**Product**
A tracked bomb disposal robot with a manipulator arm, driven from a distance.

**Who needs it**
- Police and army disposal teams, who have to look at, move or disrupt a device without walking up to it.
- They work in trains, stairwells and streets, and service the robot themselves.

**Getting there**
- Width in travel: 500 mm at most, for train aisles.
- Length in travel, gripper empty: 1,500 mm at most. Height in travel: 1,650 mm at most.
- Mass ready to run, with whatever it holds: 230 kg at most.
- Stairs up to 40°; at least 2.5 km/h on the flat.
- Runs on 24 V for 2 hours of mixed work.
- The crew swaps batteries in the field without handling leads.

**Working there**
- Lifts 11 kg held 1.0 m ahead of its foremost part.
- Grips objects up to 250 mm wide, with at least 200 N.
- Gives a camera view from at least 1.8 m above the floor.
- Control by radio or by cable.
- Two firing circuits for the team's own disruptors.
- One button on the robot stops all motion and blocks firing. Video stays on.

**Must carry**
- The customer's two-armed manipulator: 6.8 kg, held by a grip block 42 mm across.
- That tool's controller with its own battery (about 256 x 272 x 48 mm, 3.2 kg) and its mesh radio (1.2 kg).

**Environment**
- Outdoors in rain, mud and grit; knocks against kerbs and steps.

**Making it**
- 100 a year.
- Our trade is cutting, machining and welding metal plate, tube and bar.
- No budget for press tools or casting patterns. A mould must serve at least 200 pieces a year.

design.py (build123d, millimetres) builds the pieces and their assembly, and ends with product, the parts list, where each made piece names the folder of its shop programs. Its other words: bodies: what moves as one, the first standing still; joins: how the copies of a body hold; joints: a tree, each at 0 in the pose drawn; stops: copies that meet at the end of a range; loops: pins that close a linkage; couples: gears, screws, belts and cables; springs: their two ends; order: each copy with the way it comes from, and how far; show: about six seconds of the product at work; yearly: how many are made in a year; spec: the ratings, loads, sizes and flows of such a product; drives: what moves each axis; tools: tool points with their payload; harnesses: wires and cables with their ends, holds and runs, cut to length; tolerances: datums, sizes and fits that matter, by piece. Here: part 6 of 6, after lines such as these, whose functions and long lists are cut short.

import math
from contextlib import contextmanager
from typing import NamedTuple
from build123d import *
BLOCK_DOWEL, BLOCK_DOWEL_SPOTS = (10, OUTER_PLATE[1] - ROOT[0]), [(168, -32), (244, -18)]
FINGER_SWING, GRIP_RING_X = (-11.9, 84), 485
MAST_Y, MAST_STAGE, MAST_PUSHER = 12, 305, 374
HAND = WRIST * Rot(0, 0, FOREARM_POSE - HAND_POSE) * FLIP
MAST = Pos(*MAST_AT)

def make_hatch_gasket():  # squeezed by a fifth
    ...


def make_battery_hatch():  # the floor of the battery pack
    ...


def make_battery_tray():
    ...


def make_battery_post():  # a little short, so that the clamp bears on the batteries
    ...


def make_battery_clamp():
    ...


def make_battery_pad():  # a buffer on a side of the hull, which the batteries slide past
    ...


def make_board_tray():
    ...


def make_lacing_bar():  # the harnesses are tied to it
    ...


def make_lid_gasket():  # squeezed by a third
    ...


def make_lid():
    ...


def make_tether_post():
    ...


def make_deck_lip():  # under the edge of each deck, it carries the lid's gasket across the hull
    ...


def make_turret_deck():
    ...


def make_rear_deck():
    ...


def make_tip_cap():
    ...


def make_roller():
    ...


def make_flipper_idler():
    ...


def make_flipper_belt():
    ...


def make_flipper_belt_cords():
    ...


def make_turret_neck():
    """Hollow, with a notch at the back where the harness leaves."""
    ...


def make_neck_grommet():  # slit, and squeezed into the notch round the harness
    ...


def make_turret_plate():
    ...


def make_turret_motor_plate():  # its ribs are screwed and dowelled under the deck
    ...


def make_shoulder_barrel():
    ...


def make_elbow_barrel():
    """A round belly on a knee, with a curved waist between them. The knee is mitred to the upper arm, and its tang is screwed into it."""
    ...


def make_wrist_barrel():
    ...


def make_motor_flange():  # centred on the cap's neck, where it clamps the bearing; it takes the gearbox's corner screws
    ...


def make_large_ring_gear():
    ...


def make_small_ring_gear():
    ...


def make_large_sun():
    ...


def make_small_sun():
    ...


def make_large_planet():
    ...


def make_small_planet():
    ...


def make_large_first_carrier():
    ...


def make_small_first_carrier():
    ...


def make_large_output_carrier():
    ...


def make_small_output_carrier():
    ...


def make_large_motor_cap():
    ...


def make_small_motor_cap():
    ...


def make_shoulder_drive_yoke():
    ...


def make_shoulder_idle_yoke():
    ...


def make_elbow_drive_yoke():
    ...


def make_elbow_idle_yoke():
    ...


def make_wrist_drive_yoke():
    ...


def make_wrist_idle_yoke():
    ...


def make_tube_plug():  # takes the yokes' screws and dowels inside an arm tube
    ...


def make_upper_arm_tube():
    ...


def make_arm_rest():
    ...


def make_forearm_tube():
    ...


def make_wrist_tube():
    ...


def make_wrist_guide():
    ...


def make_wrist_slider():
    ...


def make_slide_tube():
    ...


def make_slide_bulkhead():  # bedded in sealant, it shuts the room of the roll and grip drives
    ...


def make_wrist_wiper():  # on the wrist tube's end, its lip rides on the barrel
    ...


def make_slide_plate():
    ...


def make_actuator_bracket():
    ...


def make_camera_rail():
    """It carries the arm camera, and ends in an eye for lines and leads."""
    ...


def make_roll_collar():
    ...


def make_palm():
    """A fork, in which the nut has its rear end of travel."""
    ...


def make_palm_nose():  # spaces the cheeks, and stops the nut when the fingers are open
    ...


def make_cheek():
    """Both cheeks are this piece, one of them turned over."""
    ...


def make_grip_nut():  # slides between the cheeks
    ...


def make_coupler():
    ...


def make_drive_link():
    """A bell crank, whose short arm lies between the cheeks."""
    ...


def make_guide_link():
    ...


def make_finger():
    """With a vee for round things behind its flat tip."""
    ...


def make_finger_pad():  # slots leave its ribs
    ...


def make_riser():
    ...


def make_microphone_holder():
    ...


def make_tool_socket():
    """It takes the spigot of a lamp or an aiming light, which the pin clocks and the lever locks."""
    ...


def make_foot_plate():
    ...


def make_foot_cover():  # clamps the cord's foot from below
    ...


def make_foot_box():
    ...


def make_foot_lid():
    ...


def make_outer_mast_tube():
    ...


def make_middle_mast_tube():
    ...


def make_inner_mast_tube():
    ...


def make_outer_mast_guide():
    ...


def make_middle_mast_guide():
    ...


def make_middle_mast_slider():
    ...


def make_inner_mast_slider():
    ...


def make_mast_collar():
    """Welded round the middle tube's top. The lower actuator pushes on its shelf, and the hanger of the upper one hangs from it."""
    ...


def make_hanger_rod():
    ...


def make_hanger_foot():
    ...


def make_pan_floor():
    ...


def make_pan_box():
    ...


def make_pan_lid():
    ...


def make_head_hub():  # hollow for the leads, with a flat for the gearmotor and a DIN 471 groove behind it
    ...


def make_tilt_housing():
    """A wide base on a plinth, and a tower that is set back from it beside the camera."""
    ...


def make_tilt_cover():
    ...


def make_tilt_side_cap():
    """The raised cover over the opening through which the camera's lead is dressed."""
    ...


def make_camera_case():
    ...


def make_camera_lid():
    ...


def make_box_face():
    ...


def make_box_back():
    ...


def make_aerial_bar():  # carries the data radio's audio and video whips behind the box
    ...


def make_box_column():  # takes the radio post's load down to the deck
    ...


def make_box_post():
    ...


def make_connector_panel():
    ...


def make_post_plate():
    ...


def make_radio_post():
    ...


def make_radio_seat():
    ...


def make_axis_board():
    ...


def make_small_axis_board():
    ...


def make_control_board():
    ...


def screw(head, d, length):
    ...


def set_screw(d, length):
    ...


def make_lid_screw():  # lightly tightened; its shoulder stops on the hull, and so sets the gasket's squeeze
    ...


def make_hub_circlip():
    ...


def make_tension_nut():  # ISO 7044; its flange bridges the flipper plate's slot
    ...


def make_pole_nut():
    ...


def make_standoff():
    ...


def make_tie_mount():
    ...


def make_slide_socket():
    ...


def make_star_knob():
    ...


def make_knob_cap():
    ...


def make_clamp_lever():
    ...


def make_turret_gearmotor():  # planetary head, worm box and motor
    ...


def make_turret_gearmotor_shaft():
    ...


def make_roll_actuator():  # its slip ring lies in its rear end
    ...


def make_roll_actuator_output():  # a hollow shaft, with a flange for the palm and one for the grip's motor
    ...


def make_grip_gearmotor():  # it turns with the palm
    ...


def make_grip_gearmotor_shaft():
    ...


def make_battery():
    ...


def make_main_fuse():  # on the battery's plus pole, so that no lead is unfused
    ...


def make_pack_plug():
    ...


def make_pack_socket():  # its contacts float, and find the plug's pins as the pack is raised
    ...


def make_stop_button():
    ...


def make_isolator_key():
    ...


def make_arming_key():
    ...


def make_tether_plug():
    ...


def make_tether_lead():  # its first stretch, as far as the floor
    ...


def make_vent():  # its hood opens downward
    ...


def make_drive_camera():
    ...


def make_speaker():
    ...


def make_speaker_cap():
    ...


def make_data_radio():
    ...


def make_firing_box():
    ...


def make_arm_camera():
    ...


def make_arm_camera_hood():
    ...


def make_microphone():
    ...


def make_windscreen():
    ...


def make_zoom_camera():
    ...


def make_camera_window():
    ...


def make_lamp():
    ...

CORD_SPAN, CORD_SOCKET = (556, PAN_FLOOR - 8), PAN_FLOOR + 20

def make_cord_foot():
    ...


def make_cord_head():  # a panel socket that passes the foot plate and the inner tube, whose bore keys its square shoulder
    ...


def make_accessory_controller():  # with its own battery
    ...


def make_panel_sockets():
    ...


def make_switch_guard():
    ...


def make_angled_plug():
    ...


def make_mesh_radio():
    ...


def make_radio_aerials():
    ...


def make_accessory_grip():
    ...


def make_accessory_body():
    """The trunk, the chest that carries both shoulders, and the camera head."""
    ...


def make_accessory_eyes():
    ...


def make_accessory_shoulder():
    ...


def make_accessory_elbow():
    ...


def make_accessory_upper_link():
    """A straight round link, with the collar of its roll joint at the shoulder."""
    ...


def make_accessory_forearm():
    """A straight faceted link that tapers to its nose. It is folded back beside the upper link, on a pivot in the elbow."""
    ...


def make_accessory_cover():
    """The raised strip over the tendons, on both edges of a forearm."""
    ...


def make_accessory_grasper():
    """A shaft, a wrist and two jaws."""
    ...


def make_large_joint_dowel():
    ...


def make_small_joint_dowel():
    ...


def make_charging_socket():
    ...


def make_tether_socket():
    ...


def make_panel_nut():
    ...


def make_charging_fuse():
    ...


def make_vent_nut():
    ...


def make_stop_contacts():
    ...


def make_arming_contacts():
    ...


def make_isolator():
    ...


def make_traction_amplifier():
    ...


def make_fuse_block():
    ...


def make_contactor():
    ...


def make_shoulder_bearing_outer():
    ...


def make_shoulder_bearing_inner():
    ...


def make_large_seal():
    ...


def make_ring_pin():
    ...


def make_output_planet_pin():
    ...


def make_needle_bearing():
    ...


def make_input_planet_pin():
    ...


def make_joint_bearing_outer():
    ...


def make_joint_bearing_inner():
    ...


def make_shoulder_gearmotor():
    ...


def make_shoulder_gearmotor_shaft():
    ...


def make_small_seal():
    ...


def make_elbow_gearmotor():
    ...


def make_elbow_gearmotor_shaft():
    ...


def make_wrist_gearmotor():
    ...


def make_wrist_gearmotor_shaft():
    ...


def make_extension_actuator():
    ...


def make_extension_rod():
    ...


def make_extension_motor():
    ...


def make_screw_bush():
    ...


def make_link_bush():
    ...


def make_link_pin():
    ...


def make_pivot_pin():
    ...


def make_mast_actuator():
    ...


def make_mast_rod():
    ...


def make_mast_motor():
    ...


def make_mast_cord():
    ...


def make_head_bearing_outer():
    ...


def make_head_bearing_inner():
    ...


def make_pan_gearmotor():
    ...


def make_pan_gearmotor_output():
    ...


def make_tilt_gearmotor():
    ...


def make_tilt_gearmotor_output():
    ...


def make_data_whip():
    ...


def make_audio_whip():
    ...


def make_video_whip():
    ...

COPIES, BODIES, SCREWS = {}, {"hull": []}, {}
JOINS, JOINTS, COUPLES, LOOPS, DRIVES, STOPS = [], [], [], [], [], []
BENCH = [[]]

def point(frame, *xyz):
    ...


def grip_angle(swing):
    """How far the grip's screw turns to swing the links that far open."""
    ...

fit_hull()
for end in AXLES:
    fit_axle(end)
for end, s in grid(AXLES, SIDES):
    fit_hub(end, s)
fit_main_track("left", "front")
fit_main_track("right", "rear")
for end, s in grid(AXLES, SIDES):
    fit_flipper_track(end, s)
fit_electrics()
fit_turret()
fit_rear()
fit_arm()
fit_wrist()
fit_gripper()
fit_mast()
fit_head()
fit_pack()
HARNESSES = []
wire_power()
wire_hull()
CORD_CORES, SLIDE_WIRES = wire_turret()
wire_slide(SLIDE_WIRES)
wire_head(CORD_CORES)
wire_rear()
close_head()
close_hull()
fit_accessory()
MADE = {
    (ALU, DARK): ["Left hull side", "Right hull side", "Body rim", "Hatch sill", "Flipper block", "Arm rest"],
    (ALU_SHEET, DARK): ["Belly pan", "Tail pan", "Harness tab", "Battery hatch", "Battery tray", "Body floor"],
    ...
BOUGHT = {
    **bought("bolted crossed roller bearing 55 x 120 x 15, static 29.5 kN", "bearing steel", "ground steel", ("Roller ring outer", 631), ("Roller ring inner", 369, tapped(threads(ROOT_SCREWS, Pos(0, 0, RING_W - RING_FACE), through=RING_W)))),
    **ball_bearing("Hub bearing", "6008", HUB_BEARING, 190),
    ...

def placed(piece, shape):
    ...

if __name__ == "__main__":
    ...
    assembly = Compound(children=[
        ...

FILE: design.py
        *placed("Tip cap", make_tip_cap()),  # Tip cap
        *placed("Roller", make_roller()),  # Roller
        *placed("Flipper belt cords", make_flipper_belt_cords()),  # Flipper belt cords
        *placed("Flipper belt", make_flipper_belt()),  # Flipper belt
        *placed("Flipper idler", make_flipper_idler()),  # Flipper idler
        *placed("Tension nut", make_tension_nut()),  # Tension nut
        *placed("Battery pad", make_battery_pad()),  # Battery pad
        *placed("Charging socket", make_charging_socket()),  # Charging socket
        *placed("Panel nut", make_panel_nut()),  # Panel nut
        *placed("Charging fuse", make_charging_fuse()),  # Charging fuse
        *placed("Tether socket", make_tether_socket()),  # Tether socket
        *placed("Vent", make_vent()),  # Vent
        *placed("Vent nut", make_vent_nut()),  # Vent nut
        *placed("Arming contacts", make_arming_contacts()),  # Arming contacts
        *placed("Arming key", make_arming_key()),  # Arming key
        *placed("Isolator", make_isolator()),  # Isolator
        *placed("Isolator key", make_isolator_key()),  # Isolator key
        *placed("Tie mount", make_tie_mount()),  # Tie mount
        *placed("Drive camera", make_drive_camera()),  # Drive camera
        *placed("Board tray", make_board_tray()),  # Board tray
        *placed("Box post", make_box_post()),  # Box post
        *placed("Pack socket", make_pack_socket()),  # Pack socket
        *placed("Lacing bar", make_lacing_bar()),  # Lacing bar
        *placed("Traction amplifier", make_traction_amplifier()),  # Traction amplifier
        *placed("Fuse block", make_fuse_block()),  # Fuse block
        *placed("Contactor", make_contactor()),  # Contactor
        *placed("Standoff", make_standoff()),  # Standoff
        *placed("Control board", make_control_board()),  # Control board
        *placed("Axis board", make_axis_board()),  # Axis board
        *placed("Small axis board", make_small_axis_board()),  # Small axis board
        *placed("Turret deck", make_turret_deck()),  # Turret deck
        *placed("Deck lip", make_deck_lip()),  # Deck lip
        *placed("Turret neck", make_turret_neck()),  # Turret neck
        *placed("Turret motor plate", make_turret_motor_plate()),  # Turret motor plate
        *placed("Turret gearmotor", make_turret_gearmotor()),  # Turret gearmotor
        *placed("Turret gearmotor shaft", make_turret_gearmotor_shaft()),  # Turret gearmotor shaft
        *placed("Turret plate", make_turret_plate()),  # Turret plate
        *placed("Rear deck", make_rear_deck()),  # Rear deck
        *placed("Stop contacts", make_stop_contacts()),  # Stop contacts
        *placed("Stop button", make_stop_button()),  # Stop button
        *placed("Box back", make_box_back()),  # Box back
        *placed("Aerial bar", make_aerial_bar()),  # Aerial bar
        *placed("Accessory controller", make_accessory_controller()),  # Accessory controller
        *placed("Panel sockets", make_panel_sockets()),  # Panel sockets
        *placed("Switch guard", make_switch_guard()),  # Switch guard
        *placed("Box column", make_box_column()),  # Box column
        *placed("Data radio", make_data_radio()),  # Data radio
        *placed("Box face", make_box_face()),  # Box face
        *placed("Connector panel", make_connector_panel()),  # Connector panel
        *placed("Post plate", make_post_plate()),  # Post plate
        *placed("Radio post", make_radio_post()),  # Radio post
        *placed("Radio seat", make_radio_seat()),  # Radio seat
        *placed("Mesh radio", make_mesh_radio()),  # Mesh radio
        *placed("Radio aerials", make_radio_aerials()),  # Radio aerials
        *placed("Angled plug", make_angled_plug()),  # Angled plug
        *placed("Shoulder barrel", make_shoulder_barrel()),  # Shoulder barrel
        *placed("Shoulder bearing outer", make_shoulder_bearing_outer()),  # Shoulder bearing outer
        *placed("Shoulder bearing inner", make_shoulder_bearing_inner()),  # Shoulder bearing inner
        *placed("Large output carrier", make_large_output_carrier()),  # Large output carrier
        *placed("Large seal", make_large_seal()),  # Large seal
        *placed("Large joint dowel", make_large_joint_dowel()),  # Large joint dowel
        *placed("Large ring gear", make_large_ring_gear()),  # Large ring gear
        *placed("Ring pin", make_ring_pin()),  # Ring pin
        *placed("Output planet pin", make_output_planet_pin()),  # Output planet pin
        *placed("Large planet", make_large_planet()),  # Large planet
        *placed("Needle bearing", make_needle_bearing()),  # Needle bearing
        *placed("Large first carrier", make_large_first_carrier()),  # Large first carrier
        *placed("Large sun", make_large_sun()),  # Large sun
        *placed("Input planet pin", make_input_planet_pin()),  # Input planet pin
        *placed("Large motor cap", make_large_motor_cap()),  # Large motor cap
        *placed("Shoulder idle yoke", make_shoulder_idle_yoke()),  # Shoulder idle yoke
        *placed("Joint bearing outer", make_joint_bearing_outer()),  # Joint bearing outer
        *placed("Joint bearing inner", make_joint_bearing_inner()),  # Joint bearing inner
        *placed("Shoulder drive yoke", make_shoulder_drive_yoke()),  # Shoulder drive yoke
        *placed("Upper arm tube", make_upper_arm_tube()),  # Upper arm tube
        *placed("Tube plug", make_tube_plug()),  # Tube plug
        *placed("Motor flange", make_motor_flange()),  # Motor flange
        *placed("Shoulder gearmotor", make_shoulder_gearmotor()),  # Shoulder gearmotor
        *placed("Shoulder gearmotor shaft", make_shoulder_gearmotor_shaft()),  # Shoulder gearmotor shaft
        *placed("Arm rest", make_arm_rest()),  # Arm rest
        *placed("Elbow barrel", make_elbow_barrel()),  # Elbow barrel
        *placed("Small output carrier", make_small_output_carrier()),  # Small output carrier
        *placed("Small seal", make_small_seal()),  # Small seal
        *placed("Small joint dowel", make_small_joint_dowel()),  # Small joint dowel
        *placed("Small ring gear", make_small_ring_gear()),  # Small ring gear
        *placed("Small planet", make_small_planet()),  # Small planet
        *placed("Small first carrier", make_small_first_carrier()),  # Small first carrier
        *placed("Small sun", make_small_sun()),  # Small sun
        *placed("Small motor cap", make_small_motor_cap()),  # Small motor cap
        *placed("Elbow idle yoke", make_elbow_idle_yoke()),  # Elbow idle yoke
        *placed("Elbow drive yoke", make_elbow_drive_yoke()),  # Elbow drive yoke
        *placed("Elbow gearmotor", make_elbow_gearmotor()),  # Elbow gearmotor
        *placed("Elbow gearmotor shaft", make_elbow_gearmotor_shaft()),  # Elbow gearmotor shaft
        *placed("Forearm tube", make_forearm_tube()),  # Forearm tube
        *placed("Firing box", make_firing_box()),  # Firing box
        *placed("Wrist barrel", make_wrist_barrel()),  # Wrist barrel
        *placed("Wrist idle yoke", make_wrist_idle_yoke()),  # Wrist idle yoke
        *placed("Wrist drive yoke", make_wrist_drive_yoke()),  # Wrist drive yoke
        *placed("Wrist gearmotor", make_wrist_gearmotor()),  # Wrist gearmotor
        *placed("Wrist gearmotor shaft", make_wrist_gearmotor_shaft()),  # Wrist gearmotor shaft
        *placed("Wrist tube", make_wrist_tube()),  # Wrist tube
        *placed("Wrist wiper", make_wrist_wiper()),  # Wrist wiper
        *placed("Slide tube", make_slide_tube()),  # Slide tube
        *placed("Slide plate", make_slide_plate()),  # Slide plate
        *placed("Roll actuator", make_roll_actuator()),  # Roll actuator
        *placed("Roll actuator output", make_roll_actuator_output()),  # Roll actuator output
        *placed("Grip gearmotor", make_grip_gearmotor()),  # Grip gearmotor
        *placed("Grip gearmotor shaft", make_grip_gearmotor_shaft()),  # Grip gearmotor shaft
        *placed("Slide bulkhead", make_slide_bulkhead()),  # Slide bulkhead
        *placed("Wrist guide", make_wrist_guide()),  # Wrist guide
        *placed("Wrist slider", make_wrist_slider()),  # Wrist slider
        *placed("Slide socket", make_slide_socket()),  # Slide socket
        *placed("Actuator bracket", make_actuator_bracket()),  # Actuator bracket
        *placed("Extension actuator", make_extension_actuator()),  # Extension actuator
        *placed("Extension rod", make_extension_rod()),  # Extension rod
        *placed("Extension motor", make_extension_motor()),  # Extension motor
        *placed("Camera rail", make_camera_rail()),  # Camera rail
        *placed("Arm camera", make_arm_camera()),  # Arm camera
        *placed("Arm camera hood", make_arm_camera_hood()),  # Arm camera hood
        *placed("Roll collar", make_roll_collar()),  # Roll collar
        *placed("Screw bush", make_screw_bush()),  # Screw bush
        *placed("Palm", make_palm()),  # Palm
        *placed("Cheek", make_cheek()),  # Cheek
        *placed("Palm nose", make_palm_nose()),  # Palm nose
        *placed("Drive link", make_drive_link()),  # Drive link
        *placed("Link bush", make_link_bush()),  # Link bush
        *placed("Pivot pin", make_pivot_pin()),  # Pivot pin
        *placed("Link pin", make_link_pin()),  # Link pin
        *placed("Guide link", make_guide_link()),  # Guide link
        *placed("Coupler", make_coupler()),  # Coupler
        *placed("Grip nut", make_grip_nut()),  # Grip nut
        *placed("Finger", make_finger()),  # Finger
        *placed("Finger pad", make_finger_pad()),  # Finger pad
        *placed("Riser", make_riser()),  # Riser
        *placed("Foot plate", make_foot_plate()),  # Foot plate
        *placed("Outer mast tube", make_outer_mast_tube()),  # Outer mast tube
        *placed("Foot box", make_foot_box()),  # Foot box
        *placed("Foot lid", make_foot_lid()),  # Foot lid
        *placed("Mast actuator", make_mast_actuator()),  # Mast actuator
        *placed("Mast rod", make_mast_rod()),  # Mast rod
        *placed("Mast motor", make_mast_motor()),  # Mast motor
        *placed("Middle mast tube", make_middle_mast_tube()),  # Middle mast tube
        *placed("Mast collar", make_mast_collar()),  # Mast collar
        *placed("Hanger rod", make_hanger_rod()),  # Hanger rod
        *placed("Inner mast tube", make_inner_mast_tube()),  # Inner mast tube
        *placed("Pan floor", make_pan_floor()),  # Pan floor
        *placed("Pan box", make_pan_box()),  # Pan box
        *placed("Middle mast guide", make_middle_mast_guide()),  # Middle mast guide
        *placed("Inner mast slider", make_inner_mast_slider()),  # Inner mast slider
        *placed("Outer mast guide", make_outer_mast_guide()),  # Outer mast guide
        *placed("Middle mast slider", make_middle_mast_slider()),  # Middle mast slider
        *placed("Hanger foot", make_hanger_foot()),  # Hanger foot
        *placed("Cord foot", make_cord_foot()),  # Cord foot
        *placed("Mast cord", make_mast_cord()),  # Mast cord
        *placed("Cord head", make_cord_head()),  # Cord head
        *placed("Foot cover", make_foot_cover()),  # Foot cover
        *placed("Microphone holder", make_microphone_holder()),  # Microphone holder
        *placed("Microphone", make_microphone()),  # Microphone
        *placed("Windscreen", make_windscreen()),  # Windscreen
        *placed("Star knob", make_star_knob()),  # Star knob
        *placed("Knob cap", make_knob_cap()),  # Knob cap
        *placed("Tool socket", make_tool_socket()),  # Tool socket
        *placed("Clamp lever", make_clamp_lever()),  # Clamp lever
        *placed("Pan lid", make_pan_lid()),  # Pan lid
        *placed("Head bearing outer", make_head_bearing_outer()),  # Head bearing outer
        *placed("Head bearing inner", make_head_bearing_inner()),  # Head bearing inner
        *placed("Pan gearmotor", make_pan_gearmotor()),  # Pan gearmotor
        *placed("Pan gearmotor output", make_pan_gearmotor_output()),  # Pan gearmotor output
        *placed("Tilt housing", make_tilt_housing()),  # Tilt housing
        *placed("Head hub", make_head_hub()),  # Head hub
        *placed("Tilt gearmotor", make_tilt_gearmotor()),  # Tilt gearmotor
        *placed("Tilt gearmotor output", make_tilt_gearmotor_output()),  # Tilt gearmotor output
        *placed("Hub circlip", make_hub_circlip()),  # Hub circlip
        *placed("Camera case", make_camera_case()),  # Camera case
        *placed("Camera window", make_camera_window()),  # Camera window
        *placed("Zoom camera", make_zoom_camera()),  # Zoom camera
        *placed("Battery hatch", make_battery_hatch()),  # Battery hatch
        *placed("Battery tray", make_battery_tray()),  # Battery tray

        *placed("Hatch gasket", make_hatch_gasket()),  # Hatch gasket
        *placed("Battery post", make_battery_post()),  # Battery post
        *placed("Battery", make_battery()),  # Battery
        *placed("Battery clamp", make_battery_clamp()),  # Battery clamp
        *placed("Pack plug", make_pack_plug()),  # Pack plug
        *placed("Main fuse", make_main_fuse()),  # Main fuse
        *placed("Pole nut", make_pole_nut()),  # Pole nut
        *placed("Camera lid", make_camera_lid()),  # Camera lid
        *placed("Lamp", make_lamp()),  # Lamp
        *placed("Tilt cover", make_tilt_cover()),  # Tilt cover
        *placed("Tilt side cap", make_tilt_side_cap()),  # Tilt side cap
        *placed("Neck grommet", make_neck_grommet()),  # Neck grommet
        *placed("Lid gasket", make_lid_gasket()),  # Lid gasket
        *placed("Lid", make_lid()),  # Lid
        *placed("Speaker", make_speaker()),  # Speaker
        *placed("Speaker cap", make_speaker_cap()),  # Speaker cap
        *placed("Tether post", make_tether_post()),  # Tether post
        *placed("Lid screw", make_lid_screw()),  # Lid screw
        *placed("Data whip", make_data_whip()),  # Data whip
        *placed("Audio whip", make_audio_whip()),  # Audio whip
        *placed("Video whip", make_video_whip()),  # Video whip
        *placed("Tether plug", make_tether_plug()),  # Tether plug
        *placed("Tether lead", make_tether_lead()),  # Tether lead
        *placed("Accessory grip", make_accessory_grip()),  # Accessory grip
        *placed("Accessory body", make_accessory_body()),  # Accessory body
        *placed("Accessory eyes", make_accessory_eyes()),  # Accessory eyes
        *placed("Accessory shoulder", make_accessory_shoulder()),  # Accessory shoulder
        *placed("Accessory upper link", make_accessory_upper_link()),  # Accessory upper link
        *placed("Accessory elbow", make_accessory_elbow()),  # Accessory elbow
        *placed("Accessory forearm", make_accessory_forearm()),  # Accessory forearm
        *placed("Accessory cover", make_accessory_cover()),  # Accessory cover
        *placed("Accessory grasper", make_accessory_grasper()),  # Accessory grasper
        *placed("Button screw M4x10", screw("Button", 4, 10)),  # Button screw M4x10
        *placed("Button screw M5x10", screw("Button", 5, 10)),  # Button screw M5x10
        *placed("Button screw M5x12", screw("Button", 5, 12)),  # Button screw M5x12
        *placed("Button screw M5x16", screw("Button", 5, 16)),  # Button screw M5x16
        *placed("Button screw M8x10", screw("Button", 8, 10)),  # Button screw M8x10
        *placed("Button screw M8x30", screw("Button", 8, 30)),  # Button screw M8x30
        *placed("Button screw M10x20", screw("Button", 10, 20)),  # Button screw M10x20
        *placed("Button screw M10x45", screw("Button", 10, 45)),  # Button screw M10x45
        *placed("Button screw M10x55", screw("Button", 10, 55)),  # Button screw M10x55
        *placed("Cap screw M3x6", screw("Cap", 3, 6)),  # Cap screw M3x6
        *placed("Cap screw M3x8", screw("Cap", 3, 8)),  # Cap screw M3x8
        *placed("Cap screw M3x10", screw("Cap", 3, 10)),  # Cap screw M3x10
        *placed("Cap screw M3x12", screw("Cap", 3, 12)),  # Cap screw M3x12
        *placed("Cap screw M4x8", screw("Cap", 4, 8)),  # Cap screw M4x8
        *placed("Cap screw M4x12", screw("Cap", 4, 12)),  # Cap screw M4x12
        *placed("Cap screw M4x20", screw("Cap", 4, 20)),  # Cap screw M4x20
        *placed("Cap screw M4x30", screw("Cap", 4, 30)),  # Cap screw M4x30
        *placed("Cap screw M4x35", screw("Cap", 4, 35)),  # Cap screw M4x35
        *placed("Cap screw M4x55", screw("Cap", 4, 55)),  # Cap screw M4x55
        *placed("Cap screw M5x16", screw("Cap", 5, 16)),  # Cap screw M5x16
        *placed("Cap screw M5x20", screw("Cap", 5, 20)),  # Cap screw M5x20
        *placed("Cap screw M5x30", screw("Cap", 5, 30)),  # Cap screw M5x30
        *placed("Cap screw M5x35", screw("Cap", 5, 35)),  # Cap screw M5x35
        *placed("Cap screw M5x45", screw("Cap", 5, 45)),  # Cap screw M5x45
        *placed("Cap screw M5x60", screw("Cap", 5, 60)),  # Cap screw M5x60
        *placed("Cap screw M6x16", screw("Cap", 6, 16)),  # Cap screw M6x16
        *placed("Cap screw M6x30", screw("Cap", 6, 30)),  # Cap screw M6x30
        *placed("Cap screw M8x30", screw("Cap", 8, 30)),  # Cap screw M8x30
        *placed("Cap screw M8x45", screw("Cap", 8, 45)),  # Cap screw M8x45
        *placed("Cap screw M8x65", screw("Cap", 8, 65)),  # Cap screw M8x65
        *placed("Cap screw M8x70", screw("Cap", 8, 70)),  # Cap screw M8x70
        *placed("Set screw M3x4", set_screw(3, 4)),  # Set screw M3x4
        *placed("Sunk screw M3x10", screw("Sunk", 3, 10)),  # Sunk screw M3x10
        *placed("Sunk screw M3x12", screw("Sunk", 3, 12)),  # Sunk screw M3x12
        *placed("Sunk screw M4x12", screw("Sunk", 4, 12)),  # Sunk screw M4x12
        *placed("Sunk screw M4x16", screw("Sunk", 4, 16)),  # Sunk screw M4x16
        *placed("Sunk screw M4x20", screw("Sunk", 4, 20)),  # Sunk screw M4x20
        *placed("Sunk screw M5x14", screw("Sunk", 5, 14)),  # Sunk screw M5x14
        *placed("Sunk screw M5x16", screw("Sunk", 5, 16)),  # Sunk screw M5x16
        *placed("Sunk screw M5x20", screw("Sunk", 5, 20)),  # Sunk screw M5x20
        *placed("Sunk screw M5x25", screw("Sunk", 5, 25)),  # Sunk screw M5x25
        *placed("Sunk screw M5x40", screw("Sunk", 5, 40)),  # Sunk screw M5x40
        *placed("Sunk screw M6x20", screw("Sunk", 6, 20)),  # Sunk screw M6x20
        *placed("Sunk screw M6x25", screw("Sunk", 6, 25)),  # Sunk screw M6x25
        *placed("Sunk screw M8x20", screw("Sunk", 8, 20)),  # Sunk screw M8x20
        *placed("Sunk screw M8x25", screw("Sunk", 8, 25)),  # Sunk screw M8x25
        *placed("Sunk screw M8x30", screw("Sunk", 8, 30)),  # Sunk screw M8x30
    ])

product = {
    "name": "ANDROS F6 bomb disposal robot",
    "yearly": 100,
    "pieces": {**{piece: {"folder": piece.lower().replace(" ", "_"), "material": material, "finish": finish} for (material, finish), pieces in MADE.items() for piece in pieces}, **BOUGHT, **SCREWS},
    "bodies": BODIES,
    "joins": JOINS,
    "joints": JOINTS,
    "stops": STOPS,
    "loops": LOOPS,
    "couples": COUPLES,
    "drives": DRIVES,
    "springs": [{"copy": "Mast cord-1", "from": ["turret", point(MAST, 0, MAST_Y, CORD_SPAN[0])], "to": ["inner mast", point(MAST, 0, MAST_Y, CORD_SPAN[1])]}],  # a coiled cable, whose 18 cores join the turret and head harnesses
    "harnesses": HARNESSES,
    "tools": [{"on": "Palm-1", "at": point(HAND, GRIP_RING_X, 0, 0), "payload_kg": 11}],
    "tolerances": {piece: {"features": [{"at": [x, y, 0], "position": 0.05} for x, y in BLOCK_DOWEL_SPOTS]} for piece in ("Flipper plate", "Flipper root")},
    "order": BENCH[0],
    "show": [
        {"move": {"front flippers": -45, "rear flippers": -20, "left track": 180, "right track": 180, "mast lift": 305, "mast lift upper": 305}, "seconds": 1.5},
        {"move": {"shoulder": -100, "elbow": -100, "wrist pitch": 20, "pan": -20, "tilt": -15}, "seconds": 2},
        {"move": {"turret": 35, "extension": 150, "wrist roll": 90, "grip": grip_angle(60)}, "seconds": 1.5},
    ],
    "spec": {"grams": 207000, "volts": 24, "run_hours": 2},
}
